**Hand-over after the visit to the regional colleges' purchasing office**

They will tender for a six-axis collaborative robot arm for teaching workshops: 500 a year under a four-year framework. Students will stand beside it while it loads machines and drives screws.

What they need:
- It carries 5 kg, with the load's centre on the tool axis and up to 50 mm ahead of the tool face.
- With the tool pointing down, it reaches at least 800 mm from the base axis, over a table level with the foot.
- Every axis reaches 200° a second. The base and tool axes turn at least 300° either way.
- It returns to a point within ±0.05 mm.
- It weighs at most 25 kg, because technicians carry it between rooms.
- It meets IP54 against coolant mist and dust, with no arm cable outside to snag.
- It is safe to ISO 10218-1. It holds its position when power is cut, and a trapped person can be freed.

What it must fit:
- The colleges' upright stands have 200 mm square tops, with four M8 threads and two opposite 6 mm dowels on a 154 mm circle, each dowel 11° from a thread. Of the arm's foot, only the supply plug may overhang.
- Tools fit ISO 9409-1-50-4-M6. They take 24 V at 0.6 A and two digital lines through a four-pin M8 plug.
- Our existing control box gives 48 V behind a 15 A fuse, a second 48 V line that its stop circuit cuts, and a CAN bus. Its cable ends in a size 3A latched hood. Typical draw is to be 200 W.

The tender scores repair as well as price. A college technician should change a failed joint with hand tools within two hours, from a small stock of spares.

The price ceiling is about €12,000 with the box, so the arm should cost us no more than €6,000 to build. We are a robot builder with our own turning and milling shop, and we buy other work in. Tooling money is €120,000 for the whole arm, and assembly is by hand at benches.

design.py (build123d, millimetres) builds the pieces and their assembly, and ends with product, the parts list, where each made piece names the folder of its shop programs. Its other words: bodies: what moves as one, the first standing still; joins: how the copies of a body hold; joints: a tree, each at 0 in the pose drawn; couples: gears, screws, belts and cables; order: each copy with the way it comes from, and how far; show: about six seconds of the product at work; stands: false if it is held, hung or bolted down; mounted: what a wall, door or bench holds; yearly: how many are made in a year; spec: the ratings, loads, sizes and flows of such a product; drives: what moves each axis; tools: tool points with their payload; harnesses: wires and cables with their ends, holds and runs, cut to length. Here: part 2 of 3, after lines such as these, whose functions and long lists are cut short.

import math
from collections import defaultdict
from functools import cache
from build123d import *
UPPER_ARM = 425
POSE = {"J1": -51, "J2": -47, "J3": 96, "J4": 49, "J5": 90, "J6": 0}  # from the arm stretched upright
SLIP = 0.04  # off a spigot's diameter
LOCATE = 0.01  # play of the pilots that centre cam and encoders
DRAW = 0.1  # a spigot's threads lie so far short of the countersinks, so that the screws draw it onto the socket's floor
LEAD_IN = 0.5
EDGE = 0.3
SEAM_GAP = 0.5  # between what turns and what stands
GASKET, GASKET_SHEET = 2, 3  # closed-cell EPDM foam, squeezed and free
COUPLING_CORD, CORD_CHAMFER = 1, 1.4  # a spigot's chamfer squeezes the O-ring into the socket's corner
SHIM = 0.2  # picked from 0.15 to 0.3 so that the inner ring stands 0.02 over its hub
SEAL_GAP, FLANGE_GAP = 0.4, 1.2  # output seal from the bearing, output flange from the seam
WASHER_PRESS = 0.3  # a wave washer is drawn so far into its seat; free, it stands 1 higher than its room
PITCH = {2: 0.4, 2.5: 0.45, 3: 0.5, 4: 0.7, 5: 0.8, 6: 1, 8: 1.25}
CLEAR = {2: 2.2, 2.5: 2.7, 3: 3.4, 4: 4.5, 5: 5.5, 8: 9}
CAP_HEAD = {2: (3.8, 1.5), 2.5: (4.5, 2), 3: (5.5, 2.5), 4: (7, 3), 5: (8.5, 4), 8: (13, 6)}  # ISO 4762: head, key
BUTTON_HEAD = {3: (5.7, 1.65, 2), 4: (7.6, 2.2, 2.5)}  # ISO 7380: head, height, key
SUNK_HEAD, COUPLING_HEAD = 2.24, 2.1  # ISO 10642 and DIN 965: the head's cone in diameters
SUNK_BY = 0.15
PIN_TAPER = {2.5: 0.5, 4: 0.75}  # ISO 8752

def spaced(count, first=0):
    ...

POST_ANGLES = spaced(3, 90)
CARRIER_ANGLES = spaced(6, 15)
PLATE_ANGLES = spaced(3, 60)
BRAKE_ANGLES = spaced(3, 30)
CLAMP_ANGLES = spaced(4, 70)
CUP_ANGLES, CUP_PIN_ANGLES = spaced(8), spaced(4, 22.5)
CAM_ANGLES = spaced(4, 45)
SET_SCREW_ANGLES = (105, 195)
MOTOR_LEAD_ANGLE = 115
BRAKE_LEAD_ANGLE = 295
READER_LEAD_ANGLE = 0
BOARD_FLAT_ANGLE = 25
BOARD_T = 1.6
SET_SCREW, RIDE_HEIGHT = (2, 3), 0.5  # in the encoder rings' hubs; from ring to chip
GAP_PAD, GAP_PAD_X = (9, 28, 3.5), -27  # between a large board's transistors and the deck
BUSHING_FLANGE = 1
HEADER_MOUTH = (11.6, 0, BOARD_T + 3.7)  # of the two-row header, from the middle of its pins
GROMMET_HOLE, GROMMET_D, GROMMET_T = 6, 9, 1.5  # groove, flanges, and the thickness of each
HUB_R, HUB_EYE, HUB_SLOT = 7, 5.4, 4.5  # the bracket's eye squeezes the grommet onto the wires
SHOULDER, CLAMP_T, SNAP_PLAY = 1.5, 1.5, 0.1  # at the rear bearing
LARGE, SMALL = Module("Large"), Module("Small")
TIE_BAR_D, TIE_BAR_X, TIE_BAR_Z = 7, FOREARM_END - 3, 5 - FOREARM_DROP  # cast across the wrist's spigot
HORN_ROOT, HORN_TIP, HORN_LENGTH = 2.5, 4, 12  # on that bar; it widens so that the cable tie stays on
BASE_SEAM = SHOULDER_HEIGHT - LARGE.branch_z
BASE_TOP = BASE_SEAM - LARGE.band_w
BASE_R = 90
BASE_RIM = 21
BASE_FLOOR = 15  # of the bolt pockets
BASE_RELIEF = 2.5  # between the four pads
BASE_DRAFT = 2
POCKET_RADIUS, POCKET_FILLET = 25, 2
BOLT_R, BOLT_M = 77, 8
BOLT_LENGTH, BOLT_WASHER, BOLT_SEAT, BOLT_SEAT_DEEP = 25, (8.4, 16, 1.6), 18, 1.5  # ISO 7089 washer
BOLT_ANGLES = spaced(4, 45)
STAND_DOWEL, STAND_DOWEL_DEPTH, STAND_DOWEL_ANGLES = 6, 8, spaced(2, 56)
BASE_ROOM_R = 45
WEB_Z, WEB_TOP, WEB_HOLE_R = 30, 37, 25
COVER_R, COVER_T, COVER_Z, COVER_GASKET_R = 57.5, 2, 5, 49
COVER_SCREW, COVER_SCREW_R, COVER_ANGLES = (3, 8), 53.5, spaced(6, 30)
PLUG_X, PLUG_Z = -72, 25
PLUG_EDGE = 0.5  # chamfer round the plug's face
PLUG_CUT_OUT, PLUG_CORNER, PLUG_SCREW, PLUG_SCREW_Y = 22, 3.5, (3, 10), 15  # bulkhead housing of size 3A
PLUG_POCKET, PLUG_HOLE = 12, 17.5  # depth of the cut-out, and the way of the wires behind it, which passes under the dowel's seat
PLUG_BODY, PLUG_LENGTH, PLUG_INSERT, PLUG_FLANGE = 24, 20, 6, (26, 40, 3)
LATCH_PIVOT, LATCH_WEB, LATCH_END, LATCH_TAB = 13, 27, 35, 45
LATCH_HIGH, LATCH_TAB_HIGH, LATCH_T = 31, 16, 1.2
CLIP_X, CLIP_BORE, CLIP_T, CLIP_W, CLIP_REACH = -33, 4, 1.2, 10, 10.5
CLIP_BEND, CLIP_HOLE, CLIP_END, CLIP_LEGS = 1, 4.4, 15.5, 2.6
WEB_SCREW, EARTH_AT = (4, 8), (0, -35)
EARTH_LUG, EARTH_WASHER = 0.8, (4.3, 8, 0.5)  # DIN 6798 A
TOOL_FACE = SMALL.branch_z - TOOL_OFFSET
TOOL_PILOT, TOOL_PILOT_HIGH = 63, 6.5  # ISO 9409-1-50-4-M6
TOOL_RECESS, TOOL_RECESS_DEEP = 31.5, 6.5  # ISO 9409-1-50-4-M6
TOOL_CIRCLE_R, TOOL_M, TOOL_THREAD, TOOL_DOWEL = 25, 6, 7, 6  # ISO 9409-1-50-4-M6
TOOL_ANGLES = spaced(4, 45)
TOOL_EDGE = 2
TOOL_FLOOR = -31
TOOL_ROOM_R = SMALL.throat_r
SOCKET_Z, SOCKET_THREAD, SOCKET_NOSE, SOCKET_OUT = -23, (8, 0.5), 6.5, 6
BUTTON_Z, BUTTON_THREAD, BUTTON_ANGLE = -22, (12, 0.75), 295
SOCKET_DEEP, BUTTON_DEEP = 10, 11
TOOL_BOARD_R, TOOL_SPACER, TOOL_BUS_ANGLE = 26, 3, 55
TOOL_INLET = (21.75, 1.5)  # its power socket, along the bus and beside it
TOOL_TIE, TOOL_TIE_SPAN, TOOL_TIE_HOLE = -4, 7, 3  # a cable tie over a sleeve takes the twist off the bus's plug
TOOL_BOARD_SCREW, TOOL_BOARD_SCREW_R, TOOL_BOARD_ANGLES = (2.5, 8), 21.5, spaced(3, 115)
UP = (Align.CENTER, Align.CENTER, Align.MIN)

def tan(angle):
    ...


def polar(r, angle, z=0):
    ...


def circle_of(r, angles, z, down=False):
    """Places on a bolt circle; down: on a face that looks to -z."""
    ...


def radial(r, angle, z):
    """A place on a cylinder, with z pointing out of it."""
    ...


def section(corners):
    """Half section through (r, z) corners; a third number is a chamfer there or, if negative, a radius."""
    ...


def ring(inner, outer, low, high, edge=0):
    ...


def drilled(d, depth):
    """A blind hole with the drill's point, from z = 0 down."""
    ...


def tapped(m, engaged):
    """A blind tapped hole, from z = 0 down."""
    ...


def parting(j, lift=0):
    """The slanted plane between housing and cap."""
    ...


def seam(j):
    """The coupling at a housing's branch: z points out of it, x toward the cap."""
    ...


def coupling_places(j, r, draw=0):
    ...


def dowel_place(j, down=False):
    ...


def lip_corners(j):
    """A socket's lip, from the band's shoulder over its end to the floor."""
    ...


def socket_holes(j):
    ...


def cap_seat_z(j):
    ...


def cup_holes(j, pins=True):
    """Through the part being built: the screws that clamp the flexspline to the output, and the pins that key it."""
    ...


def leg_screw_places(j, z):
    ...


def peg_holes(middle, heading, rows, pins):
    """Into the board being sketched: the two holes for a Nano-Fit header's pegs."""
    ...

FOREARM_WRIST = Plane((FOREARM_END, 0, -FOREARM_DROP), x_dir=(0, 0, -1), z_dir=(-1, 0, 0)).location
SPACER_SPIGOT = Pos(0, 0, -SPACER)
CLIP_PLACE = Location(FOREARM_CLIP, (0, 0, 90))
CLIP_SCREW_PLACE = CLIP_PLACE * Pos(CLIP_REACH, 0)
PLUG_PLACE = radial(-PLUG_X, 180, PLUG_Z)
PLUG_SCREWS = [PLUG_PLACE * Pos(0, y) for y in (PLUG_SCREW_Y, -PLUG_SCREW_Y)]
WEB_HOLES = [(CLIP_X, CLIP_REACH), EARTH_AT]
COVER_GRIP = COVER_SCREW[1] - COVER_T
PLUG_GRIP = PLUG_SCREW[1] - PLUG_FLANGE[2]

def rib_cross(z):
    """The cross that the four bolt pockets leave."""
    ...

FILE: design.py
def base_body(stock=0):
    """The foot as cast, without its lip; stock: what the casting has more under the pads and on the plug's face."""
    slope, corner = tan(BASE_DRAFT), polar(LARGE.r - 1, 45)[0]
    with BuildPart() as pockets:
        with Locations((0, 0, BASE_FLOOR)):
            Cylinder(BASE_R + 5, BASE_TOP - BASE_FLOOR, align=UP)
        extrude(rib_cross(BASE_FLOOR), BASE_TOP - BASE_FLOOR, taper=BASE_DRAFT, mode=Mode.SUBTRACT)
        fillet([edge for edge in pockets.edges().group_by(Axis.Z)[0] if (edge @ 0.5).length < BASE_R], POCKET_FILLET)
    with BuildPart() as body:
        revolve(section([(0, -stock), (BASE_R + stock * slope, -stock), (BASE_R - BASE_RIM * slope, BASE_RIM), (LARGE.r, BASE_TOP), (0, BASE_TOP)]), Axis.Z)
        with Locations((PLUG_X - stock, 0, BASE_FLOOR)):  # the rib that carries the plug keeps the full height
            Box(stock - PLUG_X - corner, 2 * corner + 2, BASE_TOP - BASE_FLOOR, align=(Align.MIN, Align.CENTER, Align.MIN))
        add(pockets.part, mode=Mode.SUBTRACT)
        split(bisect_by=Plane((PLUG_X - stock, 0, 0), z_dir=(1, 0, -slope * bool(stock))), keep=Keep.TOP)
        extrude(rib_cross(-5), 5 + BASE_RELIEF, taper=3 * BASE_DRAFT, mode=Mode.SUBTRACT)
        room = [(0, -5), (BASE_ROOM_R, -5), (BASE_ROOM_R - 1.5, WEB_Z, -3), (WEB_HOLE_R, WEB_Z, -2), (WEB_HOLE_R - 0.3, WEB_TOP), (LARGE.throat_r - 0.5, WEB_TOP, -3), (LARGE.throat_r, BASE_TOP + 5), (0, BASE_TOP + 5)]
        revolve(section(room), Axis.Z, mode=Mode.SUBTRACT)
    return body.part


def plug_face_edges(body):
    """The square edges over and under the plug's milled face; at its two ends it runs out bluntly into the rim."""
    face = body.faces().filter_by(Axis.X).sort_by(Axis.X)[0]
    return face.outer_wire().edges().sort_by(Axis.Y)[1:-1]


def make_base():
    j, top = LARGE, Pos(0, 0, BASE_SEAM)
    with BuildPart() as base:
        add(base_body())
        chamfer(plug_face_edges(base.part), PLUG_EDGE)
        revolve(top * ring(0, j.socket_r, j.socket_z, 0), Axis.Z, mode=Mode.SUBTRACT)
        revolve(top * section([*lip_corners(j)[:3], (j.socket_r, -j.band_w)]), Axis.Z)
        with Locations(top):
            add(socket_holes(j), mode=Mode.SUBTRACT)
        Cylinder(COVER_R + 0.5, COVER_Z, align=UP, mode=Mode.SUBTRACT)
        Cylinder(COVER_GASKET_R + 0.5, COVER_Z + GASKET, align=UP, mode=Mode.SUBTRACT)
        with Locations(*circle_of(COVER_SCREW_R, COVER_ANGLES, COVER_Z, down=True)):
            add(tapped(COVER_SCREW[0], COVER_GRIP), mode=Mode.SUBTRACT)
        with Locations(*circle_of(BOLT_R, BOLT_ANGLES, BASE_FLOOR)):
            CounterBoreHole(CLEAR[BOLT_M] / 2, BOLT_SEAT / 2, BOLT_SEAT_DEEP)
        with Locations(*circle_of(BOLT_R, STAND_DOWEL_ANGLES, 0, down=True)):
            add(drilled(STAND_DOWEL, STAND_DOWEL_DEPTH), mode=Mode.SUBTRACT)
        with Locations(*[(x, y, WEB_Z) for x, y in WEB_HOLES]):
            Cylinder(WEB_SCREW[0] / 2, WEB_TOP - WEB_Z, align=UP, mode=Mode.SUBTRACT)
        with Locations(PLUG_PLACE):
            Hole(PLUG_HOLE / 2, -PLUG_X - BASE_ROOM_R + 5)
        with BuildSketch(Plane(PLUG_PLACE)):
            RectangleRounded(PLUG_CUT_OUT, PLUG_CUT_OUT, PLUG_CORNER)
        extrude(amount=-PLUG_POCKET, mode=Mode.SUBTRACT)
        with Locations(*PLUG_SCREWS):
            add(tapped(PLUG_SCREW[0], PLUG_GRIP), mode=Mode.SUBTRACT)
    return base.part


def make_base_cover():
    with BuildPart() as cover:
        with BuildSketch():
            Circle(COVER_R)
            with Locations(*circle_of(COVER_SCREW_R, COVER_ANGLES, 0)):
                Circle(CLEAR[COVER_SCREW[0]] / 2, mode=Mode.SUBTRACT)
        extrude(amount=COVER_T)
    return cover.part


def make_base_gasket():
    with BuildPart() as gasket:
        revolve(ring(BASE_ROOM_R, COVER_GASKET_R, 0, GASKET_SHEET), Axis.Z)
    return gasket.part


SOCKET_PLACE = radial(SMALL.r, 180, SOCKET_Z)
BUTTON_PLACE = radial(SMALL.r, BUTTON_ANGLE, BUTTON_Z)
TOOL_BOARD_Z = TOOL_FLOOR + TOOL_SPACER
TOOL_TIE_HOLES = [Rot(0, 0, TOOL_BUS_ANGLE) * Pos(TOOL_TIE, side * TOOL_TIE_SPAN / 2) for side in (1, -1)]
TOOL_NANO_FIT = (tuple(Vector(TOOL_INLET).rotate(Axis.Z, TOOL_BUS_ANGLE))[:2], TOOL_BUS_ANGLE + 180, 2, 2)
TOOL_BOARD_GRIP = TOOL_BOARD_SCREW[1] - BOARD_T - TOOL_SPACER


def tool_flange_section():
    j, pilot, shoulder = SMALL, (TOOL_PILOT - SLIP) / 2, TOOL_FACE + TOOL_PILOT_HIGH
    return section([(0, TOOL_FACE + TOOL_RECESS_DEEP), (TOOL_RECESS / 2, TOOL_FACE + TOOL_RECESS_DEEP), (TOOL_RECESS / 2, TOOL_FACE, LEAD_IN), (pilot, TOOL_FACE, LEAD_IN), (pilot, shoulder),
                    (j.r, shoulder, -TOOL_EDGE), (j.r, -j.band_w, EDGE), *lip_corners(j), (TOOL_ROOM_R, j.socket_z, LEAD_IN), (TOOL_ROOM_R, TOOL_FLOOR), (0, TOOL_FLOOR)])


def make_tool_flange():
    with BuildPart() as flange:
        revolve(tool_flange_section(), Axis.Z)
        add(socket_holes(SMALL), mode=Mode.SUBTRACT)
        with Locations(*circle_of(TOOL_CIRCLE_R, TOOL_ANGLES, TOOL_FACE, down=True)):
            add(tapped(TOOL_M, TOOL_THREAD), mode=Mode.SUBTRACT)
        with Locations(*circle_of(TOOL_CIRCLE_R, [180], TOOL_FACE, down=True)):
            add(drilled(TOOL_DOWEL, TOOL_DOWEL), mode=Mode.SUBTRACT)
        chamfer([edge for edge in flange.edges().group_by(Axis.Z)[0] if edge.radius < TOOL_RECESS / 2], EDGE)  # mouths of the five holes
        with Locations(*circle_of(TOOL_BOARD_SCREW_R, TOOL_BOARD_ANGLES, TOOL_FLOOR)):
            add(tapped(TOOL_BOARD_SCREW[0], TOOL_BOARD_GRIP), mode=Mode.SUBTRACT)
        for place, (d, _) in ((SOCKET_PLACE, SOCKET_THREAD), (BUTTON_PLACE, BUTTON_THREAD)):
            with Locations(place):
                Hole(d / 2, SMALL.r - TOOL_ROOM_R + 3)
    return flange.part


def make_tool_board():
    with BuildPart() as board:
        with BuildSketch():
            Circle(TOOL_BOARD_R)
            with Locations(*circle_of(TOOL_BOARD_SCREW_R, TOOL_BOARD_ANGLES, 0)):
                Circle(CLEAR[TOOL_BOARD_SCREW[0]] / 2, mode=Mode.SUBTRACT)
            with Locations(*TOOL_TIE_HOLES):
                Circle(TOOL_TIE_HOLE / 2, mode=Mode.SUBTRACT)
            peg_holes(*TOOL_NANO_FIT)
        extrude(amount=BOARD_T)
    return board.part


# ---------------------------------------------------------------- bought parts
def key_socket(flats, top, depth):
    """Into the screw being built: the hexagon for the key."""
    with BuildSketch(Plane.XY.offset(top)) as key:
        RegularPolygon(flats / 2, 6, major_radius=False)
    extrude(key.sketch, -depth, mode=Mode.SUBTRACT)


def make_cap_screw(m, length):
    """ISO 4762"""
    head, key = CAP_HEAD[m]
    with BuildPart() as screw:
        revolve(section([(0, -length), (m / 2, -length), (m / 2, 0), (head / 2, 0), (head / 2, m), (0, m)]), Axis.Z)
        key_socket(key, m, 0.55 * m)
    return screw.part


def make_sunk_screw(m, length, cone=SUNK_HEAD):
    """ISO 10642, and DIN 965, whose six lobes are drawn as a hexagon"""
    head = cone * m / 2
    with BuildPart() as screw:
        revolve(section([(0, -length), (m / 2, -length), (m / 2, m / 2 - head), (head, 0), (0, 0)]), Axis.Z)
        key_socket(BUTTON_HEAD[m][2], 0, 0.4 * m)
    return screw.part


def make_button_screw(m, length):
    """ISO 7380"""
    head, high, key = BUTTON_HEAD[m]
    with BuildPart() as screw:
        revolve(section([(0, -length), (m / 2, -length), (m / 2, 0), (head / 2, 0), (head / 2, 0.2 * high), (0.4 * head, 0.7 * high), (0.22 * head, high), (0, high)]), Axis.Z)
        key_socket(key, high, 0.6 * high)
    return screw.part


def make_set_screw(m, length):
    """ISO 4026"""
    with BuildPart() as screw:
        revolve(section([(0, -length), (m / 2, -length, 0.6 * PITCH[m]), (m / 2, 0), (0, 0)]), Axis.Z)
        key_socket(0.45 * m, 0, 0.55 * m)
    return screw.part


def make_dowel(d, length):
    """ISO 2338"""
    with BuildPart() as pin:
        revolve(ring(0, d / 2, 0, length, d / 10), Axis.Z)
    return pin.part


def make_spring_pin(d, length):
    """ISO 8752, drawn as driven in; free, it is 0.3 to 0.6 larger than its hole"""
    r, wall, taper = d / 2, d / 5, PIN_TAPER[d]
    with BuildPart() as pin:
        revolve(section([(r - wall, 0), (r - wall / 2, 0), (r, -taper), (r, taper - length), (r - wall / 2, -length), (r - wall, -length)]), Axis.Z)
        Box(0.12 * d, d, length, align=(Align.CENTER, Align.MAX, Align.MAX), mode=Mode.SUBTRACT)
    return pin.part


def make_snap_ring(groove, wide, thick):
    """Flat wire ring without lugs, for a shaft."""
    with BuildPart() as clip:
        revolve(ring(groove / 2, groove / 2 + wide, 0, thick), Axis.Z)
        Box(wide, groove, thick, align=(Align.CENTER, Align.MIN, Align.MIN), mode=Mode.SUBTRACT)
    return clip.part


def make_standoff(j, length, stud, depth):
    """Male-female hexagon standoff."""
    m, down = j.post_m, (Align.CENTER, Align.CENTER, Align.MAX)
    with BuildPart() as standoff:
        Cylinder(0.59 * j.post_flats, length, align=UP)
        chamfer(standoff.edges().filter_by(GeomType.CIRCLE), 0.08 * j.post_flats)
        with BuildSketch():
            RegularPolygon(j.post_flats / 2, 6, major_radius=False, rotation=30)
        extrude(amount=length, mode=Mode.INTERSECT)
        with Locations((0, 0, length)):
            Cylinder(m / 2, depth, align=down, mode=Mode.SUBTRACT)
        Cylinder(m / 2 - 0.65 * PITCH[m], 1.5 * PITCH[m], align=down)
        with Locations((0, 0, -1.5 * PITCH[m])):
            Cylinder(m / 2, stud - 1.5 * PITCH[m], align=down)
        chamfer(standoff.edges().group_by(Axis.Z)[0], 0.6 * PITCH[m])
    return standoff.part


def make_roller_ring(j, outer):
    """A ring of the crossed roller bearing; the rollers are one ridge on the inner ring"""
    bore, outside, wide = j.roller
    pitch, half, mid = (bore + outside) / 4 - 0.4, 0.27 * wide, wide / 2
    with BuildPart() as race:
        if outer:
            r = pitch + 0.05
            revolve(section([(r + 0.2, 0), (outside / 2, 0, 0.6), (outside / 2, wide, 0.6), (r + 0.2, wide), (r, mid + half), (r + half, mid), (r, mid - half)]), Axis.Z)
        else:
            revolve(section([(bore / 2, 0, 0.6), (pitch - 0.25, 0), (pitch, mid - half), (pitch + half, mid), (pitch, mid + half), (pitch - 0.25, wide), (bore / 2, wide, 0.6)]), Axis.Z)
    return race.part


def make_ball_ring(bearing, outer):
    """A ring of a deep-groove ball bearing; the balls are one ridge on the inner ring"""
    bore, outside, wide = bearing
    pitch, ball = (bore + outside) / 4, (outside - bore) / 8
    with BuildPart() as race:
        if outer:
            revolve(ring(pitch + 0.5 * ball, outside / 2, 0, wide, EDGE), Axis.Z)
        else:
            revolve(ring(bore / 2, pitch - 0.5 * ball, 0, wide, EDGE), Axis.Z)
        with Locations((0, 0, wide / 2)):
            Torus(pitch, ball + 0.04 * outer, mode=Mode.SUBTRACT if outer else Mode.ADD)
    return race.part


def make_lip_seal(shaft, outside, wide):
    """The open side and the lip look to +z."""
    a, b = shaft / 2, outside / 2 + 0.05
    with BuildPart() as seal:
        revolve(section([(a + 0.8, 0), (b, 0, 0.2), (b, wide), (b - 0.9, wide), (b - 0.9, 0.9), (a + 1.4, 0.9), (a + 0.8, wide - 0.4), (a - 0.1, wide - 0.8)]), Axis.Z)
    return seal.part


def make_o_ring(bore_r, cord):
    with BuildPart() as seal:
        Torus(bore_r + cord / 2, cord / 2)
    return seal.part


def make_wave_washer(j):
    outside, inside, sheet, high = j.wave_washer
    wave = (high + WASHER_PRESS - sheet) / 2
    rims = [Edge.make_spline([polar(d / 2, a, wave + wave * math.cos(math.radians(3 * a))) for a in spaced(36)], periodic=True) for d in (inside, outside)]
    with BuildPart() as washer:
        extrude(Face.make_surface_from_curves(*rims), sheet, dir=(0, 0, 1))
    return washer.part


def make_circular_spline(j):
    with BuildPart() as spline:
        revolve(ring(j.teeth_r + 0.05, j.spline_r - LOCATE / 2, j.spline_z, j.spline_top, EDGE), Axis.Z)  # 202 fine teeth as a smooth face
        with Locations(*circle_of(j.spline_screw_r, j.spline_angles, j.spline_top)):
            Hole(CLEAR[j.spline_screw[0]] / 2)
    return spline.part


def make_flexspline(j):
    r, t = j.teeth_r - 0.05, j.cup_wall
    with BuildPart() as cup:
        revolve(section([(j.cup_pilot_r, j.cup_z), (r - t / 2, j.cup_z, -2), (r - t / 2, j.spline_z - 1), (r, j.spline_z), (r, j.spline_top), (r - 1.5 * t, j.spline_top),
                         (r - 1.5 * t, j.cup_z + t, t - 2), (j.cup_boss_r, j.cup_z + t), (j.cup_boss_r, j.cup_boss_top), (j.cup_pilot_r, j.cup_boss_top)]), Axis.Z)  # 200 teeth
        cup_holes(j)
    return cup.part


def make_wave_generator(j):
    """Hollow cam in its thin ball bearing, with a recess for the shaft's nose and a collar for the tube's seal; the oval is drawn round"""
    r, ball = j.teeth_r - 0.1 - 1.5 * j.cup_wall, 0.07 * j.teeth_r
    track, mid = r - 2 * ball, (j.spline_z + j.spline_top) / 2
    seat, mouth = j.tube_seal[1] / 2, j.tube_seal_top - j.tube_seal[2]
    with BuildPart() as cam:
        revolve(section([(j.shaft_bore / 2, j.cam_web_z), (seat - 0.6, j.cam_web_z), (seat - 0.6, j.tube_seal_top), (seat, j.tube_seal_top), (seat, mouth, EDGE), (seat + 2, mouth), (seat + 2, j.spline_z),
                         (r, j.spline_z, LEAD_IN), (r, j.spline_top), (j.front_bearing[0] / 2, j.spline_top, EDGE), (j.front_bearing[0] / 2, j.shaft_z), (j.shaft_bore / 2, j.shaft_z)]), Axis.Z)
        for low, high in ((j.spline_z, mid - ball), (mid + ball, j.spline_top)):  # between the races
            revolve(ring(track - 0.8 * ball, track + 0.8 * ball, low, high), Axis.Z, mode=Mode.SUBTRACT)
        with Locations(*circle_of(j.cam_screw_r, CAM_ANGLES, j.spline_z)):
            Hole(CLEAR[j.cam_screw[0]] / 2)
    return cam.part


SLOTS, POLES = 18, 16


def make_stator(j):
    with BuildPart() as stack:
        revolve(ring(j.stator_bore_r, j.stator_r, j.stack_z, j.stack_z + j.stack, EDGE), Axis.Z)
        with Locations((0, 0, j.stack_z)):
            with PolarLocations(j.stator_bore_r, SLOTS):
                Box(2.4, 1.2, j.stack, align=UP, mode=Mode.SUBTRACT)
    return stack.part


def make_windings(j):
    """Both end windings, and the sleeve in which the three leads pass the rear plate."""
    inner, outer = j.stator_bore_r + 1.3, j.stator_r - j.stator_rim
    with BuildPart() as coils:
        for root, tip in ((j.stack_z, j.stack_z - j.winding), (j.stack_z + j.stack, j.winding_top)):
            revolve(section([(inner, root), (outer, root), (outer, tip, 1), (inner, tip, 1)]), Axis.Z)
            with Locations((0, 0, tip)):
                with PolarLocations((inner + outer) / 2, SLOTS, MOTOR_LEAD_ANGLE + 180 / SLOTS):
                    Box(outer - inner + 2, 0.8, 1.5 * j.winding, mode=Mode.SUBTRACT)
        with BuildSketch(Plane.XZ.rotated((0, 0, MOTOR_LEAD_ANGLE))):
            Polygon((inner + 1.2, j.winding_top), (outer - 1.2, j.winding_top), (outer - 1.2, j.plate_z + 0.5), (j.lead_r + 2, j.plate_z + 0.5),
                    (j.lead_r + 2, j.plate_rim - 0.5), (inner + 1.2, j.plate_rim - 0.5), align=None)
        extrude(amount=j.lead_slot / 2 - 1.2, both=True)
    return coils.part


def make_rotor(j):
    outer = j.stator_bore_r - j.air_gap
    with BuildPart() as rotor:
        revolve(ring(j.rotor_bore_r, outer, j.rotor_z, j.rotor_top, EDGE), Axis.Z)
        with Locations((0, 0, j.rotor_z)):
            with PolarLocations(outer, POLES):  # between the magnets
                Box(outer - j.rotor_bore_r, 0.5, j.rotor_top - j.rotor_z, align=UP, mode=Mode.SUBTRACT)
    return rotor.part


def brake_disc_r(j):
    return j.brake_screw_r - j.brake_screw[0] - 0.8


def brake_lead(j):
    """Where the coil's leads leave: z points along them."""
    return Plane(polar(j.brake_r + 2, BRAKE_LEAD_ANGLE, j.brake_top - 3), x_dir=(0, 0, 1), z_dir=polar(1, BRAKE_LEAD_ANGLE - 90)).location


def make_brake(j):
    """Friction flange, armature and coil body on three sleeves."""
    bore, armature_z = j.brake_bore_r + 1.5, j.plate_top + j.brake_flange + j.brake_disc + 0.1
    with BuildPart() as brake:
        for low, high in ((j.plate_top, j.plate_top + j.brake_flange), (armature_z, armature_z + j.brake_armature), (armature_z + j.brake_armature + 0.2, j.brake_top)):
            revolve(ring(bore, j.brake_r, low, high), Axis.Z)
        with Locations(*circle_of(j.brake_screw_r, BRAKE_ANGLES, j.plate_top)):
            Cylinder(j.brake_screw[0], j.brake_top - j.plate_top, align=UP)
            Hole(CLEAR[j.brake_screw[0]] / 2)
        with Locations(brake_lead(j) * Pos(0, 0, -2)):
            Box(4, 5, 4)
    return brake.part


def make_brake_disc(j):
    with BuildPart() as disc:
        with BuildSketch(Plane.XY.offset(j.plate_top + j.brake_flange + 0.05)):
            Circle(brake_disc_r(j))
        extrude(amount=j.brake_disc)
        with BuildSketch(Plane.XY.offset(j.plate_top)):
            Circle(j.brake_bore_r)
            Rectangle(j.brake_flats, j.r, mode=Mode.INTERSECT)
        extrude(amount=j.r, mode=Mode.SUBTRACT)
    return disc.part


def set_screw_places(seat_r, z):
    return [radial(seat_r - LOCATE / 2 + SET_SCREW[1], angle, z) for angle in SET_SCREW_ANGLES]


def make_motor_ring(j):
    (inner, outer), hub, low = j.motor_track, j.shaft_end_r + SET_SCREW[1], j.brake_top + SEAM_GAP
    with BuildPart() as disc:
        revolve(section([(j.shaft_end_r, low, EDGE), (hub, low), (hub, j.shaft_top - 1), (outer, j.shaft_top - 1),
                         (outer, j.magnet_top), (inner, j.magnet_top), (inner, j.shaft_top), (j.shaft_end_r, j.shaft_top)]), Axis.Z)
        with Locations(*set_screw_places(j.shaft_end_r, j.motor_set_z)):
            Hole(SET_SCREW[0] / 2, SET_SCREW[1] + 1)
    return disc.part


def make_output_ring(j):
    hub, low, high = j.tube_r + SET_SCREW[1], j.shaft_top + SEAM_GAP, j.tube_bearing_z - SEAM_GAP
    with BuildPart() as disc:
        revolve(section([(j.tube_r, low, EDGE), (j.output_track_r, low), (j.output_track_r, j.magnet_top), (hub, j.magnet_top), (hub, high), (j.tube_r, high)]), Axis.Z)
        with Locations(*set_screw_places(j.tube_r, j.output_set_z)):
            Hole(SET_SCREW[0] / 2, SET_SCREW[1] + 1)
    return disc.part


def reader_lead(j):
    """Where the reader's leads leave: z points along them."""
    return Plane(polar(j.reader_r + 3, READER_LEAD_ANGLE, j.reader_z - 0.25), x_dir=(0, 0, 1), z_dir=polar(1, READER_LEAD_ANGLE + 90)).location


def make_reader(j):
    """One card, centred in the bridge by its three arms, with two opposite sensing chips over each magnet ring."""
    with BuildPart() as reader:
        with BuildSketch(Plane.XY.offset(j.reader_z)):
            Circle(j.reader_r)
            with PolarLocations(j.r / 2, len(POST_ANGLES), POST_ANGLES[0]):
                Rectangle(j.r, 5)
            Circle(j.bridge_bore_r - SLIP, mode=Mode.INTERSECT)
            Circle(j.tube_r + SET_SCREW[1] + SEAM_GAP, mode=Mode.SUBTRACT)
        extrude(amount=j.reader_top - j.reader_z)
        with Locations(*circle_of(j.brake_screw_r, POST_ANGLES, j.reader_top)):
            Hole(CLEAR[j.reader_screw[0]] / 2)
        with Locations(*[place for r in (j.output_track_r, j.motor_track[1]) for place in circle_of(r - 2, spaced(2), j.magnet_top + RIDE_HEIGHT)]):
            Box(3, 3, j.reader_z - j.magnet_top - RIDE_HEIGHT, align=UP)
        with Locations(reader_lead(j) * Pos(0, 0, -2)):
            Box(2.5, 7, 4)
    return reader.part


def make_bushing(j):
    """Slit nylon snap bushing in the drive board: the wires bend over it, clear of the turning tube."""
    hole, bore, top = j.bushing[0] / 2, j.bushing[1] / 2, BOARD_T + BUSHING_FLANGE
    with BuildPart() as bushing:
        revolve(section([(bore, -0.6, -0.3), (hole - 0.1, -0.6), (hole + 0.35, 0), (hole, 0), (hole, BOARD_T), (hole + BUSHING_FLANGE, BOARD_T),
                         (hole + BUSHING_FLANGE, top, -0.4), (bore, top, -2)]), Axis.Z)
        Box(2.5, j.r, j.r, align=(Align.CENTER, Align.MIN, Align.CENTER), mode=Mode.SUBTRACT)
    return bushing.part


def make_grommet(bore):
    """It opens to go round the wires; the slit is drawn shut"""
    half = [(GROMMET_HOLE / 2, GROMMET_T / 2), (GROMMET_D / 2, GROMMET_T / 2), (GROMMET_D / 2, 1.5 * GROMMET_T, -0.6), (bore / 2, 1.5 * GROMMET_T, -0.3)]
    with BuildPart() as grommet:
        revolve(section([*half, *((r, -z, *rest) for r, z, *rest in reversed(half))]), Axis.Z)
    return grommet.part


def make_gap_pad():
    with BuildPart() as pad:
        Box(*GAP_PAD, align=UP)
    return pad.part


def make_base_plug():
    """Bulkhead housing of size 3A with an insert for five poles and earth; z points out of the base."""
    high, wide, thick = PLUG_FLANGE
    with BuildPart() as plug:
        with BuildSketch():
            RectangleRounded(high, wide, 5)
            with Locations((0, PLUG_SCREW_Y), (0, -PLUG_SCREW_Y)):
                Circle(CLEAR[PLUG_SCREW[0]] / 2, mode=Mode.SUBTRACT)
        extrude(amount=thick)
        with BuildSketch():
            RectangleRounded(PLUG_BODY, PLUG_BODY, 2.5)
        extrude(amount=PLUG_LENGTH)
        with Locations(Location((0, 0, LATCH_PIVOT), (0, 90, 0))):  # the latch's pivots
            Cylinder(2, LATCH_HIGH + 2)
            Cylinder(3.5, LATCH_HIGH - 2 * LATCH_T)
        with BuildSketch(Plane.XY.offset(PLUG_LENGTH)):
            RectangleRounded(PLUG_CUT_OUT - 1, PLUG_CUT_OUT - 1, 1.5)
        extrude(amount=-12, mode=Mode.SUBTRACT)
        with Locations((0, 0, PLUG_LENGTH - 12)):
            with GridLocations(10, 6, 2, 3):
                Cylinder(1.25, 9, align=UP)
        with BuildSketch():
            RectangleRounded(PLUG_CUT_OUT - 1, PLUG_CUT_OUT - 1, PLUG_CORNER - 1)
        extrude(amount=-PLUG_INSERT)
    return plug.part


def make_plug_latch():
    """Steel bail: two cheeks on the pivots, a web and a thumb tab."""
    side = PLUG_BODY / 2 + 3
    with BuildPart() as latch:
        with BuildSketch(Plane.YZ.offset(LATCH_HIGH / 2 - LATCH_T), Plane.YZ.offset(-LATCH_HIGH / 2)) as cheek:
            Polygon((5, LATCH_PIVOT - 5), (5, LATCH_END), (-side, LATCH_END), (-side, LATCH_WEB), (-5, LATCH_PIVOT - 5), align=None)
            fillet(cheek.vertices().filter_by_position(Axis.X, -6, 6), 4)
            with Locations((0, LATCH_PIVOT)):
                Circle(2, mode=Mode.SUBTRACT)
            with Locations((3, LATCH_WEB + 2)):  # hooks over the hood's pegs
                SlotCenterToCenter(6, 4.4, mode=Mode.SUBTRACT)
        extrude(amount=LATCH_T)
        with BuildSketch(Plane.XZ.offset(side)):
            with Locations((0, (LATCH_WEB + LATCH_END) / 2)):
                Rectangle(LATCH_HIGH, LATCH_END - LATCH_WEB)
            with Locations((0, (LATCH_WEB + LATCH_TAB) / 2)):
                RectangleRounded(LATCH_TAB_HIGH, LATCH_TAB - LATCH_WEB, 2)
        extrude(amount=-LATCH_T)
    return latch.part


def make_cable_clip():
    """Nylon P-clip; the bundle runs along y."""
    loop, knee, upper = (CLIP_BORE + CLIP_T) / 2, CLIP_BEND + CLIP_T / 2, CLIP_LEGS - CLIP_T / 2
    fall = math.degrees(math.asin((loop + CLIP_T / 2 - upper - knee) / (loop + knee)))
    knee_x = polar(loop + knee, fall)[0]
    with BuildPart() as clip:
        with BuildLine(Plane.XZ) as path:
            Line((CLIP_END, CLIP_T / 2), (0, CLIP_T / 2))
            CenterArc((0, loop + CLIP_T / 2), loop, -90, -270 - fall)
            CenterArc((knee_x, upper + knee), knee, 180 - fall, 90 + fall)
            Line((knee_x, upper), (CLIP_END, upper))
        with BuildSketch(Plane((CLIP_END, 0, CLIP_T / 2), x_dir=(0, 1, 0), z_dir=(-1, 0, 0))):
            Rectangle(CLIP_W, CLIP_T)
        sweep(path=path.line)
        with Locations((CLIP_REACH, 0)):
            Hole(CLIP_HOLE / 2)
        fillet(clip.edges().filter_by(Axis.Z).group_by(Axis.X)[-1], 0.4 * CLIP_W)
    return clip.part


def make_washer(bore, outside, thick):
    """The earth washer's teeth, which bite through the paint, are drawn flat"""
    with BuildPart() as washer:
        revolve(ring(bore / 2, outside / 2, 0, thick), Axis.Z)
    return washer.part


def make_tool_socket():
    d, deep = SOCKET_THREAD[0], SOCKET_DEEP
    with BuildPart() as socket:
        revolve(section([(0, -deep), (d / 2, -deep), (d / 2, 1), (SOCKET_NOSE / 2, 1), (SOCKET_NOSE / 2, SOCKET_OUT, EDGE), (0, SOCKET_OUT)]), Axis.Z)
        with Locations(*circle_of(1.7, spaced(4, 45), SOCKET_OUT)):
            Hole(0.5, 4)
    return socket.part


def make_guide_button():
    d, deep = BUTTON_THREAD[0], BUTTON_DEEP
    with BuildPart() as button:
        revolve(section([(0, -deep), (d / 2, -deep), (d / 2, 0.3, EDGE), (d / 2 - 1.2, 0.3), (d / 2 - 1.2, -1), (d / 2 - 1.5, -1), (d / 2 - 1.5, 0.6, EDGE), (0, 0.6)]), Axis.Z)
    return button.part


def make_board_spacer():
    with BuildPart() as spacer:
        revolve(ring(CLEAR[TOOL_BOARD_SCREW[0]] / 2, 2.5, 0, TOOL_SPACER), Axis.Z)
    return spacer.part


# ---------------------------------------------------------------- the arm in its pose
def turned(angle):
    return Rot(0, 0, angle)


HOUSING, OUTPUT = {}, {}  # the frames of each joint's two sides
OUTPUT["J1"] = Pos(0, 0, BASE_SEAM)
HOUSING["J1"] = OUTPUT["J1"] * turned(POSE["J1"])
OUTPUT["J2"] = HOUSING["J1"] * seam(LARGE)
HOUSING["J2"] = OUTPUT["J2"] * turned(POSE["J2"])
HOUSING["J3"] = HOUSING["J2"] * Pos(UPPER_ARM, 0, 0) * turned(180)
OUTPUT["J3"] = HOUSING["J3"] * turned(POSE["J3"] - 180)
HOUSING["J4"] = OUTPUT["J3"] * FOREARM_WRIST * seam(SMALL).inverse()
OUTPUT["J4"] = HOUSING["J4"] * turned(POSE["J4"])
HOUSING["J5"] = OUTPUT["J4"] * SPACER_SPIGOT * seam(SMALL).inverse()
OUTPUT["J5"] = HOUSING["J5"] * turned(POSE["J5"])
HOUSING["J6"] = OUTPUT["J5"] * seam(SMALL).inverse()
OUTPUT["J6"] = HOUSING["J6"] * turned(POSE["J6"])
TOOL = OUTPUT["J6"]

LINKS = ["base", "shoulder", "upper arm", "forearm", "wrist 1", "wrist 2", "tool"]
JOINTS = {  # module, the link of its housing, the link of its output
    "J1": (LARGE, "shoulder", "base"),
    "J2": (LARGE, "upper arm", "shoulder"),
    "J3": (LARGE, "upper arm", "forearm"),
    "J4": (SMALL, "forearm", "wrist 1"),
    "J5": (SMALL, "wrist 1", "wrist 2"),
    "J6": (SMALL, "wrist 2", "tool"),
}

PLACES = defaultdict(list)  # of each piece's copies
BODIES = defaultdict(list, {link: [] for link in LINKS})
JOINS = []


def at(frame, *point):
    return [round(v, 4) for v in (frame * Pos(*point)).position]


def way(frame, *vector):
    return [round(v, 6) for v in (frame * Pos(*vector)).position - frame.position]


def fit(piece, body, frame, places=(Location(),)):
    """Adds copies of a piece to a body, and gives their names."""
    names = [f"{piece}-{len(PLACES[piece]) + k + 1}" for k in range(len(places))]
    PLACES[piece] += [frame * place for place in places]
    BODIES[body] += names
    return names


def join(first, second, how):
    JOINS.append([*first, *second, how])


def put(names, frame, side, travel):
    """A step of assembly along the frame's z axis, from that side."""
    return {"put": names, "from": way(frame, 0, 0, side), "travel": travel}


def fit_module(joint):
    """Places one joint module. Gives its copies by piece, and the group that builds it."""
    j, link, output_link = JOINTS[joint]
    frame, rotor, copies = HOUSING[joint], f"{joint} rotor", {}

    def part(piece, body=link, places=(Location(),)):
        names = fit(f"{j.name} {piece}", body, OUTPUT[joint] if body == output_link else frame, places)
        copies[piece] = copies.get(piece, []) + names
        return names

    def rear(names):
        return put(names, frame, 1, j.cap_top)

    def front(names):
        return put(names, frame, -1, j.cap_top)

    def bearing(piece, inner_body, z):
        return part(f"{piece} inner ring", inner_body, [Pos(0, 0, z)]) + part(f"{piece} outer ring", link, [Pos(0, 0, z)])

    def encoder_ring(piece, body, seat_r, z):
        """The ring goes on with its set screws toward the low side of the housing's rim."""
        clocked = OUTPUT[joint].inverse() * frame if body == output_link else Location()
        return [rear(part(piece, body, [clocked])), *(put(part("set screw", body, [clocked * place]), frame * place, 1, j.r) for place in set_screw_places(seat_r, z))]

    plate = [
        rear(part("rear plate")),
        rear(bearing("rear bearing", rotor, j.rear_bearing_z)),
        rear(part("bearing clamp", link, [Pos(0, 0, j.rear_bearing_top)])),
        rear(part("clamp screw", link, circle_of(j.clamp_screw_r, CLAMP_ANGLES, j.rear_bearing_top + CLAMP_T))),
    ]
    shaft = [
        rear(part("motor shaft", rotor)),
        front(part("rotor", rotor)),
        front(bearing("front bearing", rotor, j.front_bearing_z)),
        {"group": f"{joint} plate", "steps": plate},
        rear([f"@{joint} plate"]),  # pressed on by the bearing's inner ring
        rear(part("snap ring", rotor, [Pos(0, 0, j.rear_bearing_top)])),
    ]
    motor = [
        rear(part("motor carrier")),
        front(part("shaft seal", link, circle_of(0, [0], j.carrier_web_z + j.shaft_seal[2], down=True))),
        rear(part("stator") + part("windings")),
        rear(part("wave washer", link, [Pos(0, 0, j.washer_z - WASHER_PRESS)])),
        {"group": f"{joint} shaft", "steps": shaft},
        rear([f"@{joint} shaft"]),
        rear(part("plate screw", link, circle_of(j.plate_screw_r, PLATE_ANGLES, j.plate_rim))),
        front(part("wave generator", rotor)),
        front(part("cam screw", rotor, circle_of(j.cam_screw_r, CAM_ANGLES, j.cam_web_z, down=True))),
        front(part("tube seal", rotor, circle_of(0, [0], j.tube_seal_top, down=True))),
    ]
    bridge = [
        rear(part("bridge")),
        front(bearing("tube bearing", output_link, j.tube_bearing_z)),
        front(part("encoder reader")),
        front(part("reader screw", link, circle_of(j.brake_screw_r, POST_ANGLES, j.reader_z, down=True))),
    ]
    if j is LARGE:
        bridge.append(rear(part("gap pad", link, [Pos(GAP_PAD_X, 0, j.deck_top)])))
        join(copies["gap pad"], copies["bridge"], "glue")
    output = [
        rear(part("output flange", output_link)),
        rear(part("bearing shim", output_link, [Pos(0, 0, j.roller_z - SHIM)])),
    ]
    steps = [
        rear(part("housing")),
        front(bearing("crossed roller", output_link, j.roller_z)),
        front(part("outer retainer")),  # on flange sealant, which fills the gap under it
        front(part("retainer screw", link, circle_of(j.retainer_screw_r, j.retainer_angles, SUNK_BY, down=True))),
        front(part("output seal", link, [Pos(0, 0, j.roller_z - SEAL_GAP - j.output_seal[2])])),
        front(part("slide ring")),
        {"group": f"{joint} output", "steps": output},
        front([f"@{joint} output"]),
        rear(part("inner retainer", output_link)),
        rear(part("flexspline", output_link)),
        rear(part("cup pin", output_link, [turned(angle) * Pos(j.cup_screw_r, 0, j.cup_pin_top) for angle in CUP_PIN_ANGLES])),  # slots in line with the load
        rear(part("clamp disc", output_link)),
        rear(part("cup screw", output_link, circle_of(j.cup_screw_r, CUP_ANGLES, j.clamp_top))),
        rear(part("cable tube", output_link)),  # a centring plug holds its free end while the bond cures
        rear(part("circular spline")),
        rear(part("spline screw", link, circle_of(j.spline_screw_r, j.spline_angles, j.spline_top))),
        rear(part("O-ring", link, [Pos(0, 0, j.ledge_z + 0.4 * j.o_ring)])),
        {"group": f"{joint} motor", "steps": motor},
        rear([f"@{joint} motor"]),
        rear(part("carrier screw", link, circle_of(j.carrier_screw_r, CARRIER_ANGLES, j.carrier_step_z))),
        rear(part("brake") + part("brake disc", rotor)),
        rear(part("brake screw", link, circle_of(j.brake_screw_r, BRAKE_ANGLES, j.brake_top))),
        *encoder_ring("motor encoder ring", rotor, j.shaft_end_r, j.motor_set_z),
        *encoder_ring("output encoder ring", output_link, j.tube_r, j.output_set_z),
        {"group": f"{joint} bridge", "steps": bridge},
        rear([f"@{joint} bridge"]),
        rear(part("leg screw", link, leg_screw_places(j, j.leg_screw_z))),
        rear(part("drive board", link, [Pos(0, 0, j.board_z)])),
        rear(part("wire bushing", link, [Pos(0, 0, j.board_z)])),
        rear(part("post", link, circle_of(j.post_r, POST_ANGLES, j.board_top))),
    ]
    part("cable bracket")
    copies["grommet"] = fit("Shoulder grommet" if "shoulder" in (link, output_link) else "Wrist grommet", link, frame * Pos(0, 0, j.grommet_z))
    part("cap gasket", link, [Pos(0, 0, GASKET / 2 / math.cos(math.radians(j.slant))) * parting(j, -GASKET / 2).location])
    part("cap")
    part("cap screw", link, circle_of(j.post_r, POST_ANGLES, cap_seat_z(j)))
    for first, second, how in [
        ("rotor", "motor shaft", "glue"), ("stator", "motor carrier", "glue"), ("cable tube", "output flange", "glue"), ("cap gasket", "housing", "glue"),
        ("tube bearing outer ring", "bridge", "glue"), ("wire bushing", "drive board", "snap"), ("grommet", "cable bracket", "snap"), ("snap ring", "motor shaft", "snap"),
        ("front bearing inner ring", "motor shaft", "press"), ("rear bearing inner ring", "motor shaft", "press"), ("rear plate", "motor carrier", "press"),
        ("shaft seal", "motor carrier", "press"), ("output seal", "outer retainer", "press"), ("tube seal", "wave generator", "press"),
    ]:
        join(copies[first], copies[second], how)
    for pin in copies["cup pin"]:
        join([pin], copies["output flange"], "press")
    return copies, {"group": joint, "steps": steps}


COPIES, GROUPS = {}, {}
for name in JOINTS:
    COPIES[name], GROUPS[name] = fit_module(name)


def one(joint, piece):
    return COPIES[joint][piece][0]


def dress_socket(j, link, frame, owner):
    """Presses the clocking dowel into a socket's floor, and lays the O-ring in its corner."""
    pin = fit(f"{j.name} dowel", link, frame, [dowel_place(j) * Pos(0, 0, j.dowel_out - j.dowel[1])])
    join(pin, owner, "press")
    return put(pin + fit(f"{j.name} coupling O-ring", link, frame, [Pos(0, 0, j.socket_z + 0.4 * COUPLING_CORD)]), frame, 1, 30)


def fasten(j, link, frame, owner, colour):
    """Screws a coupling together, and pulls its band over the screws."""
    steps = [put(fit(f"{j.name} coupling screw", link, frame * place), frame * place, 1, 16) for place in coupling_places(j, j.lip_r - SUNK_BY + DRAW, DRAW)]
    band = fit(f"{j.name} {colour} band", link, frame)
    join(band, owner, "press")  # stretched on between two shoulders
    return [*steps, {"put": band, "in_place": "threaded"}]


BRANCH = {name: HOUSING[name] * seam(j) for name, (j, *_) in JOINTS.items()}
for name, (j, link, _) in JOINTS.items():
    GROUPS[name]["steps"].insert(1, dress_socket(j, link, BRANCH[name], COPIES[name]["housing"]))


def fasten_branch(joint, colour):
    j, link, _ = JOINTS[joint]
    return fasten(j, link, BRANCH[joint], COPIES[joint]["housing"], colour)


GROUND, UNDER = Location(), Rot(180, 0, 0)
base = fit("Base", "base", GROUND)
forearm = fit("Forearm", "forearm", OUTPUT["J3"])
spacer = fit("Wrist spacer", "wrist 1", OUTPUT["J4"])
tool_flange = fit("Tool flange", "tool", TOOL)
ORDER = [
    put(base, GROUND, 1, 60),
    dress_socket(LARGE, "base", OUTPUT["J1"], base),
    put(fit("Base plug", "base", PLUG_PLACE) + fit("Plug latch", "base", PLUG_PLACE), PLUG_PLACE, 1, 40),
    *({"put": fit("Plug screw", "base", place * Pos(0, 0, PLUG_FLANGE[2])), "path": [way(place, 0, 0, PLUG_SCREW[1] + 1), way(place, 0, 30 * side, 0)]} for place, side in zip(PLUG_SCREWS, (1, -1))),
    put(fit("Cable clip", "base", Pos(CLIP_X, 0, WEB_Z) * Rot(0, 180, 90)), GROUND, -1, 50),
    put(fit("Earth washer", "base", Pos(*EARTH_AT, WEB_Z) * UNDER), GROUND, -1, 50),
    put(fit("Web screw", "base", GROUND, [Pos(*hole, WEB_Z - under) * UNDER for hole, under in zip(WEB_HOLES, (CLIP_LEGS, EARTH_WASHER[2] + EARTH_LUG))]), GROUND, -1, 50),
    {"group": "shoulder pair", "steps": [GROUPS["J1"], put(["@J1"], GROUND, 1, 60), GROUPS["J2"], put(["@J2"], BRANCH["J1"], 1, 60), *fasten_branch("J1", "blue")]},
    put(["@shoulder pair"], OUTPUT["J1"], 1, 60),
    *fasten(LARGE, "base", OUTPUT["J1"], base, "blue"),
    put(fit("Upper arm", "upper arm", BRANCH["J2"]), BRANCH["J2"], 1, 60),
    *fasten_branch("J2", "grey"),
    GROUPS["J3"],
    put(["@J3"], BRANCH["J3"], -1, 60),
    *fasten_branch("J3", "grey"),
    {"group": "forearm", "steps": [
        put(forearm, GROUND, 1, 60),
        dress_socket(LARGE, "forearm", OUTPUT["J3"], forearm),
        put(fit("Cable clip", "forearm", OUTPUT["J3"] * CLIP_PLACE), OUTPUT["J3"], 1, 90),
        put(fit("Web screw", "forearm", OUTPUT["J3"] * CLIP_SCREW_PLACE * Pos(0, 0, CLIP_LEGS)), OUTPUT["J3"], 1, 90),
    ]},
    put(["@forearm"], OUTPUT["J3"], -1, 60),
    *fasten(LARGE, "forearm", OUTPUT["J3"], forearm, "blue"),
    GROUPS["J4"],
    put(["@J4"], BRANCH["J4"], -1, 60),
    *fasten_branch("J4", "grey"),
    {"group": "spacer", "steps": [put(spacer, GROUND, 1, 60), dress_socket(SMALL, "wrist 1", OUTPUT["J4"], spacer)]},
    put(["@spacer"], OUTPUT["J4"], -1, 60),
    *fasten(SMALL, "wrist 1", OUTPUT["J4"], spacer, "blue"),
    GROUPS["J5"],
    put(["@J5"], BRANCH["J5"], -1, 60),
    *fasten_branch("J5", "grey"),
    GROUPS["J6"],
    put(["@J6"], BRANCH["J6"], -1, 60),
    *fasten_branch("J6", "blue"),
    {"group": "tool", "steps": [
        put(tool_flange, TOOL, 1, 60),
        dress_socket(SMALL, "tool", TOOL, tool_flange),
        put(fit("Tool socket", "tool", TOOL * SOCKET_PLACE), TOOL * SOCKET_PLACE, 1, 30),
        put(fit("Guide button", "tool", TOOL * BUTTON_PLACE), TOOL * BUTTON_PLACE, 1, 30),
        put(fit("Board spacer", "tool", TOOL, circle_of(TOOL_BOARD_SCREW_R, TOOL_BOARD_ANGLES, TOOL_FLOOR)), TOOL, 1, 50),
        put(fit("Tool board", "tool", TOOL * Pos(0, 0, TOOL_BOARD_Z)), TOOL, 1, 50),
        put(fit("Tool board screw", "tool", TOOL, circle_of(TOOL_BOARD_SCREW_R, TOOL_BOARD_ANGLES, TOOL_BOARD_Z + BOARD_T)), TOOL, 1, 50),
    ]},
    put(["@tool"], TOOL, -1, 60),
    *fasten(SMALL, "tool", TOOL, tool_flange, "blue"),
    *(put(COPIES[name]["cable bracket"], HOUSING[name], 1, 90) for name in JOINTS),
    *({"put": COPIES[name]["grommet"], "path": [way(HOUSING[name], 0, -2 * HUB_R, 0), way(HOUSING[name], 0, 0, 30)]} for name in JOINTS),
    *(put(COPIES[name][piece], HOUSING[name], 1, 90) for name in JOINTS for piece in ("cap gasket", "cap", "cap screw")),
    put(fit("Base gasket", "base", Pos(0, 0, COVER_Z)), GROUND, -1, 30),
    put(fit("Base cover", "base", Pos(0, 0, COVER_Z - COVER_T)), GROUND, -1, 30),
    put(fit("Cover screw", "base", GROUND, circle_of(COVER_SCREW_R, COVER_ANGLES, COVER_Z - COVER_T, down=True)), GROUND, -1, 30),
    *({"put": fit(piece, "base", Pos(polar(BOLT_R, angle, BASE_FLOOR - BOLT_SEAT_DEEP + lift))), "path": [[0, 0, BOLT_LENGTH + 1], at(turned(angle), 2 * BASE_R, 0, 0)]}
      for piece, lift in (("Base washer", 0), ("Base bolt", BOLT_WASHER[2])) for angle in BOLT_ANGLES),
]
BASE_BOLTS = [name for name in BODIES["base"] if name.startswith("Base bolt")]
for fitting in ("Tool socket-1", "Guide button-1"):
    join([fitting], tool_flange, "glue")  # thread sealant locks and seals them


# ---------------------------------------------------------------- wiring
# Supply: 48 V for the motors, fused at 15 A in the control box (4.2 A typical), the 48 V stop line SAFE, fused there at 1 A, and the CAN pair enter at the base plug and run from board to board.
#   The box precharges the boards, its shunt regulator on the arm's side of fuse and contactor takes the braking energy, and its planner holds the mean draw of all axes under 13 A.
#   Up to the elbow, each pole's wires bear 15.2 A or more and its contact 15. The wrist's bear 8 or more, behind a 7 A fuse on the elbow's board (J8).
#   The tool board has a fuse of 1 A, each brake one of 0.5 A. Earth is bolted to the base.
# Stop circuit: two channels in the control box open the motors' contactor and SAFE. Only SAFE feeds the brake coils and the gate drivers' 12 V, and no motor can feed it,
#   so the bridges go dead and the spring brakes close whatever the controllers do. These and the encoders have 3.3 V from either line.
#   To free a person, a hold-to-run switch on the box gives SAFE alone and lifts the brake of one chosen joint, with the motors' supply off.
# Each joint: motor on three half bridges (socket J3; 20 A peak in a large joint, 5.3 A in a small one), brake on a low-side switch that holds it at half its current (J4),
#   both encoders on one SPI port (J5), bus on J1 and J6 (tube) and J2 and J7 (branch). An FRAM keeps the angle with its turn while the brake holds the unpowered joint.
# Tool end: 24 V and two I/O lines to the M8 socket (J2), guide button to an input (J3), and the bus's terminating resistor.
# Bus sections: made and tested on the bench, with plugs that pass the tubes. Fine-stranded PTFE wires lie loose, so that each twists alone; only the CAN pair is laid up.
#   A rubber grommet grips each twisting section on the joint's axis, so that the twist ends straight and the bend to the plugs lies still.
#   Where the way along the axis is short, thin wires share each pole: two of 0.6 mm2 in J1 and J2, joined in a twin ferrule or the XT30's solder cup, and two of AWG24 in J4 to J6, each in its own contact.
WRIST_FUSE = 7
POWER_WIRES = [("GND", "black"), ("+48V", "red")]
SIGNAL_WIRES = [("SAFE", "orange"), ("CANH", "yellow twisted-pair"), ("CANL", "green twisted-pair")]
MOTOR_LEADS = [("U", "red"), ("V", "white"), ("W", "black")]
BRAKE_LEADS = [("COIL", "red"), ("BRAKE", "blue")]
ENCODER_LEADS = [("+3V3", "red"), ("GND", "black"), ("SCK", "yellow"), ("MISO", "green"), ("CS_MOTOR", "blue"), ("CS_OUTPUT", "white")]
CUT = {  # free lengths of each run, from hold to hold
    "Base to J1": (200,), "J1 to J2": (264,), "J2 to J3": (454,), "J3 to J4": (241, 318, 74), "J4 to J5": (206,), "J5 to J6": (186,), "J6 to tool": (120, 15),
    "Large leads": (53, 34, 30), "Small leads": (36, 26, 14), "Tool leads": (23, 18), "Earth": 47,
}
TAILS = {  # from a section's hold to its power plug and its signal plug
    "Large J1": (38, 48), "Large J2": (12, 25), "Large J8": (43, 48), "Small J1": (24, 33), "Small J2": (6.2, 17.5), "Inlet": (30, 31), "Tool": (7.9, 20),
}


def wires(first, second, nets, gauge, amps, kind="silicone"):
    return [[net, f"{first}.{pin}", f"{second}.{pin}", f"{gauge} {colour} {kind}", amps] for pin, (net, colour) in enumerate(nets, 1)]


def socket(joint, ref, **more):
    return {"board": one(joint, "drive board"), "ref": ref, **more}


def two_row_plug(board, ref, frame, header, **more):
    """The plug in a board's two-row Nano-Fit header."""
    place = frame * Location(*header[:2])
    return {"on": board, "ref": ref, "by": "Nano-Fit {}x{}".format(*header[2:]), "at": at(place, *HEADER_MOUTH), "out": way(place, 1, 0, 0), "row": way(place, 0, -1, 0), **more}


def board_end(joint, refs, header, hold, points, loops=((), ()), **more):
    """A bus section's two plugs on a drive board, their tails, its hold on the bracket, and its way from there."""
    j, frame = JOINTS[joint][0], HOUSING[joint]
    tails = [[length, *(at(frame, *point) for point in loop)] for length, loop in zip(TAILS[f"{j.name} {refs[0]}"], loops)]
    plugs = [socket(joint, ref, **more) for ref in refs]
    if header in j.nano_fits:
        plugs[0] = two_row_plug(one(joint, "drive board"), refs[0], frame * Pos(0, 0, j.board_z), j.nano_fits[header], **more)
    return plugs, tails, hold, [at(frame, *point) for point in points]


def by_tube(joint, power="J1", **more):
    """In a loop over the bracket's hub, down through its grommet and out through the hollow shaft."""
    j, frame, grommet = JOINTS[joint][0], HOUSING[joint], one(joint, "grommet")
    hold = {"by": grommet, "at": at(frame, 0, 0, j.grommet_z), "along": way(frame, 0, 0, -1), "after": grommet}
    top = j.grommet_z + 1.5 * GROMMET_T
    loops = [[polar(j.loop_r, j.loop_angles[ref], top + j.loop_r), polar(2 * j.loop_r, j.loop_angles[ref], top)] for ref in (power, "J6")]
    return board_end(joint, (power, "J6"), "Power, tube", hold, [(0, 0, z) for z in (j.shaft_top, j.branch_z, j.roller_z)], loops, **more)


def by_branch(joint, **more):
    """Down beside the motor and out of the branch."""
    j, frame, bracket = JOINTS[joint][0], HOUSING[joint], one(joint, "cable bracket")
    hold = {"tie": bracket, "at": at(frame, *j.branch_tie, j.bracket_z - j.saddle - j.bundle_r), "along": way(frame, 1, 0, 0), "after": bracket}
    gap = (j.sleeve_r + j.r - j.wall) / 2
    points = [polar(gap - 1, BOARD_FLAT_ANGLE, j.board_z - 4), polar(gap, 12, j.plate_top), polar(gap + 1, 5, j.branch_z + 0.4 * j.throat_r), (j.seam_x + j.socket_z, 0, j.branch_z)]
    return board_end(joint, ("J2", "J7"), "Power, branch", hold, points, **more)


def supply(gauge, amps, contacts=1, each=1):
    """A section's power wires: so many contacts for a pole, and so many wires in each."""
    return [wire for _ in range(each) for wire in wires("near power", "far power", POWER_WIRES * contacts, gauge, round(amps / contacts / each, 2), "PTFE flex")]


def bus(name, after, near, far, power, between=(), covers=()):
    """A section hangs out of one module and is fed into the next before their coupling closes; a module comes off once its plugs are pulled and its hold is opened.
    between: the holds on the way; covers: what the wires wear from a hold to the next."""
    ends, runs, holds, covers = {}, [], {"near hold": near[2], **dict(between), "far hold": far[2]}, dict(covers)
    for start, length, end in zip(holds, CUT[name], list(holds)[1:]):
        points = near[3] * (start == "near hold") + far[3][::-1] * (end == "far hold")
        runs.append({"via": [start, length, *points, end], **({"cover": covers[start]} if start in covers else {})})
    for side, (plugs, tails, *_) in (("near", near), ("far", far)):
        for kind, plug, tail in zip(("power", "signal"), plugs, tails):
            ends[f"{side} {kind}"] = plug
            runs.append([f"{side} hold", *tail, f"{side} {kind}"])
    return {"name": name, "after": after, "ends": ends, "holds": holds, "runs": runs, "wires": power + wires("near signal", "far signal", SIGNAL_WIRES, "AWG26", 0.4, "PTFE flex")}


def lead(name, after, unit, place, pitch, plug, length, points, *cores):
    """The wires that a bought unit comes with; they leave along the place's z, side by side along its y."""
    start = {"on": unit, "by": "lead", "at": at(place, 0, 0, 0), "out": way(place, 0, 0, 1), "row": way(place, 0, 1, 0), "pitch": pitch}
    return {"name": name, "after": after, "ends": {"unit": start, "plug": plug}, "runs": [["unit", length, *points, "plug"]], "wires": wires("unit", "plug", *cores)}


def joint_leads(joint):
    j, frame, board = JOINTS[joint][0], HOUSING[joint], one(joint, "drive board")
    motor, brake, encoders = CUT[f"{j.name} leads"]
    sleeve = frame * turned(MOTOR_LEAD_ANGLE) * Pos(j.lead_r, 0, j.plate_rim - 0.5)
    return [lead(f"{joint} motor", board, one(joint, "windings"), sleeve, j.lead_slot / 4, socket(joint, "J3"), motor, [], MOTOR_LEADS, j.gauge, j.amps, "PTFE"),
            lead(f"{joint} brake", board, one(joint, "brake"), frame * brake_lead(j), 1.5, socket(joint, "J4"), brake, [], BRAKE_LEADS, "AWG26", 0.2),
            lead(f"{joint} encoders", board, one(joint, "encoder reader"), frame * reader_lead(j), 1.1, socket(joint, "J5"), encoders, [], ENCODER_LEADS, "AWG28", 0.05)]


INLET = ([{"on": "Base plug-1", "by": "ferrule", "at": at(PLUG_PLACE, x, 0, -PLUG_INSERT), "out": way(PLUG_PLACE, 0, 0, -1), "row": [0, 1, 0], "pitch": 5} for x in (4, -4)], [[length] for length in TAILS["Inlet"]],
         {"by": "Cable clip-1", "at": [CLIP_X, 0, WEB_Z - CLIP_T - CLIP_BORE / 2], "along": [1, 0, 0], "after": "Cable clip-1"}, [])
TOOL_END = ([two_row_plug("Tool board-1", "J1", TOOL * Pos(0, 0, TOOL_BOARD_Z), TOOL_NANO_FIT), {"board": "Tool board-1", "ref": "J4"}], [[length] for length in TAILS["Tool"]],
            {"tie": "Tool board-1", "at": at(TOOL, *polar(TOOL_TIE, TOOL_BUS_ANGLE, TOOL_BOARD_Z + BOARD_T + SMALL.bundle_r)), "along": way(TOOL, *polar(1, TOOL_BUS_ANGLE))}, [])
FOREARM_HOLDS = {  # the braided wires hang between these, clear of the cast wall
    "clip": {"by": "Cable clip-2", "at": at(OUTPUT["J3"] * CLIP_PLACE, 0, 0, CLIP_T + CLIP_BORE / 2), "along": way(OUTPUT["J3"], 1, 0, 0), "after": "Cable clip-2"},
    "bar": {"tie": "Forearm-1", "at": at(OUTPUT["J3"], TIE_BAR_X + TIE_BAR_D, 0, TIE_BAR_Z - (HORN_ROOT + HORN_TIP + CLIP_BORE) / 2), "along": way(OUTPUT["J3"], 1, 0, 0)},
}
TOOL_SLEEVE = {"cuff": {"at": at(TOOL, *polar(-8, TOOL_BUS_ANGLE, -14)), "along": way(TOOL, *polar(-0.3, TOOL_BUS_ANGLE, -1))}}
HARNESSES = [
    bus("Base to J1", "Base-1", INLET, by_tube("J1", after="Large blue band-2"), supply("0.6 mm2", 13, each=2)),
    bus("J1 to J2", one("J1", "post"), by_branch("J1"), by_tube("J2", after="Large blue band-1"), supply("0.6 mm2", 13, each=2)),
    bus("J2 to J3", "Upper arm-1", by_branch("J2"), by_branch("J3", after="Large grey band-2"), supply("AWG16", 13), covers={"near hold": "braid"}),
    bus("J3 to J4", "Forearm-1", by_tube("J3", "J8", after="Large blue band-3"), by_branch("J4", after="Small grey band-1"), supply("AWG20", 6), FOREARM_HOLDS, dict.fromkeys(FOREARM_HOLDS, "braid")),
    bus("J4 to J5", one("J4", "post"), by_tube("J4"), by_branch("J5", after="Small grey band-2"), supply("AWG24", 5.2, contacts=2)),
    bus("J5 to J6", one("J5", "post"), by_tube("J5"), by_branch("J6", after="Small blue band-2"), supply("AWG24", 2.8, contacts=2)),
    bus("J6 to tool", "Tool board screw-1", by_tube("J6", after="Small blue band-3"), TOOL_END, supply("AWG24", 0.4, contacts=2), TOOL_SLEEVE, {"cuff": "sleeve"}),
    *(harness for joint in JOINTS for harness in joint_leads(joint)),
    lead("Tool socket", "Tool board screw-1", "Tool socket-1", TOOL * SOCKET_PLACE * Pos(0, 0, -SOCKET_DEEP) * UNDER, 1.25, {"board": "Tool board-1", "ref": "J2"}, CUT["Tool leads"][0], [],
         [("+24V", "brown"), ("IO1", "white"), ("GND", "blue"), ("IO2", "black")], "AWG26", 0.6),
    lead("Guide button", "Tool board screw-1", "Guide button-1", TOOL * BUTTON_PLACE * Pos(0, 0, -BUTTON_DEEP) * UNDER, 2, {"board": "Tool board-1", "ref": "J3"}, CUT["Tool leads"][1], [],
         [("GUIDE", "white"), ("GND", "black")], "AWG28", 0.01),
]
HARNESSES[3]["wires"][1][0] = "WRIST>+48V"  # from behind the elbow's fuse
HARNESSES[6]["wires"][1][0] = HARNESSES[6]["wires"][3][0] = "+48V>FEED"  # to the tool board's fuse
del HARNESSES[6]["wires"][4]  # the stop line ends at the last brake
HARNESSES[0]["ends"]["earth"] = {"on": "Web screw-2", "by": "ring M4", "at": [*EARTH_AT, WEB_Z - EARTH_WASHER[2]], "out": [0, 1, 0], "row": [0, 0, -1]}
HARNESSES[0]["runs"].append(["near hold", CUT["Earth"], "earth"])
HARNESSES[0]["wires"].append(["PE", "near power.3", "earth.1", "AWG16 green-yellow PTFE flex"])


# ---------------------------------------------------------------- what each piece is
SILVER, BLUE = "#b4b6b8 paint", "#27517f plastic"
CASTING, BAR = "aluminium A356", "aluminium 6061-T6"  # the foundry ages the castings to T6 before they are machined


def made(name, material, finish):
    return {"folder": name.lower().replace(" ", "_"), "material": material, "finish": finish}


def bought(name, material, finish, grams, **more):
    return {"bought": name, "material": material, "finish": finish, "grams": grams, **more}


def screw(standard, size):
    return {"bought": f"{standard} M{size[0]}x{size[1]}"}


def thread(male, d, start, end, pitch=None):
    return {"male": male, "d": d, "pitch": pitch or PITCH[d], "from": list(start), "to": list(end)}
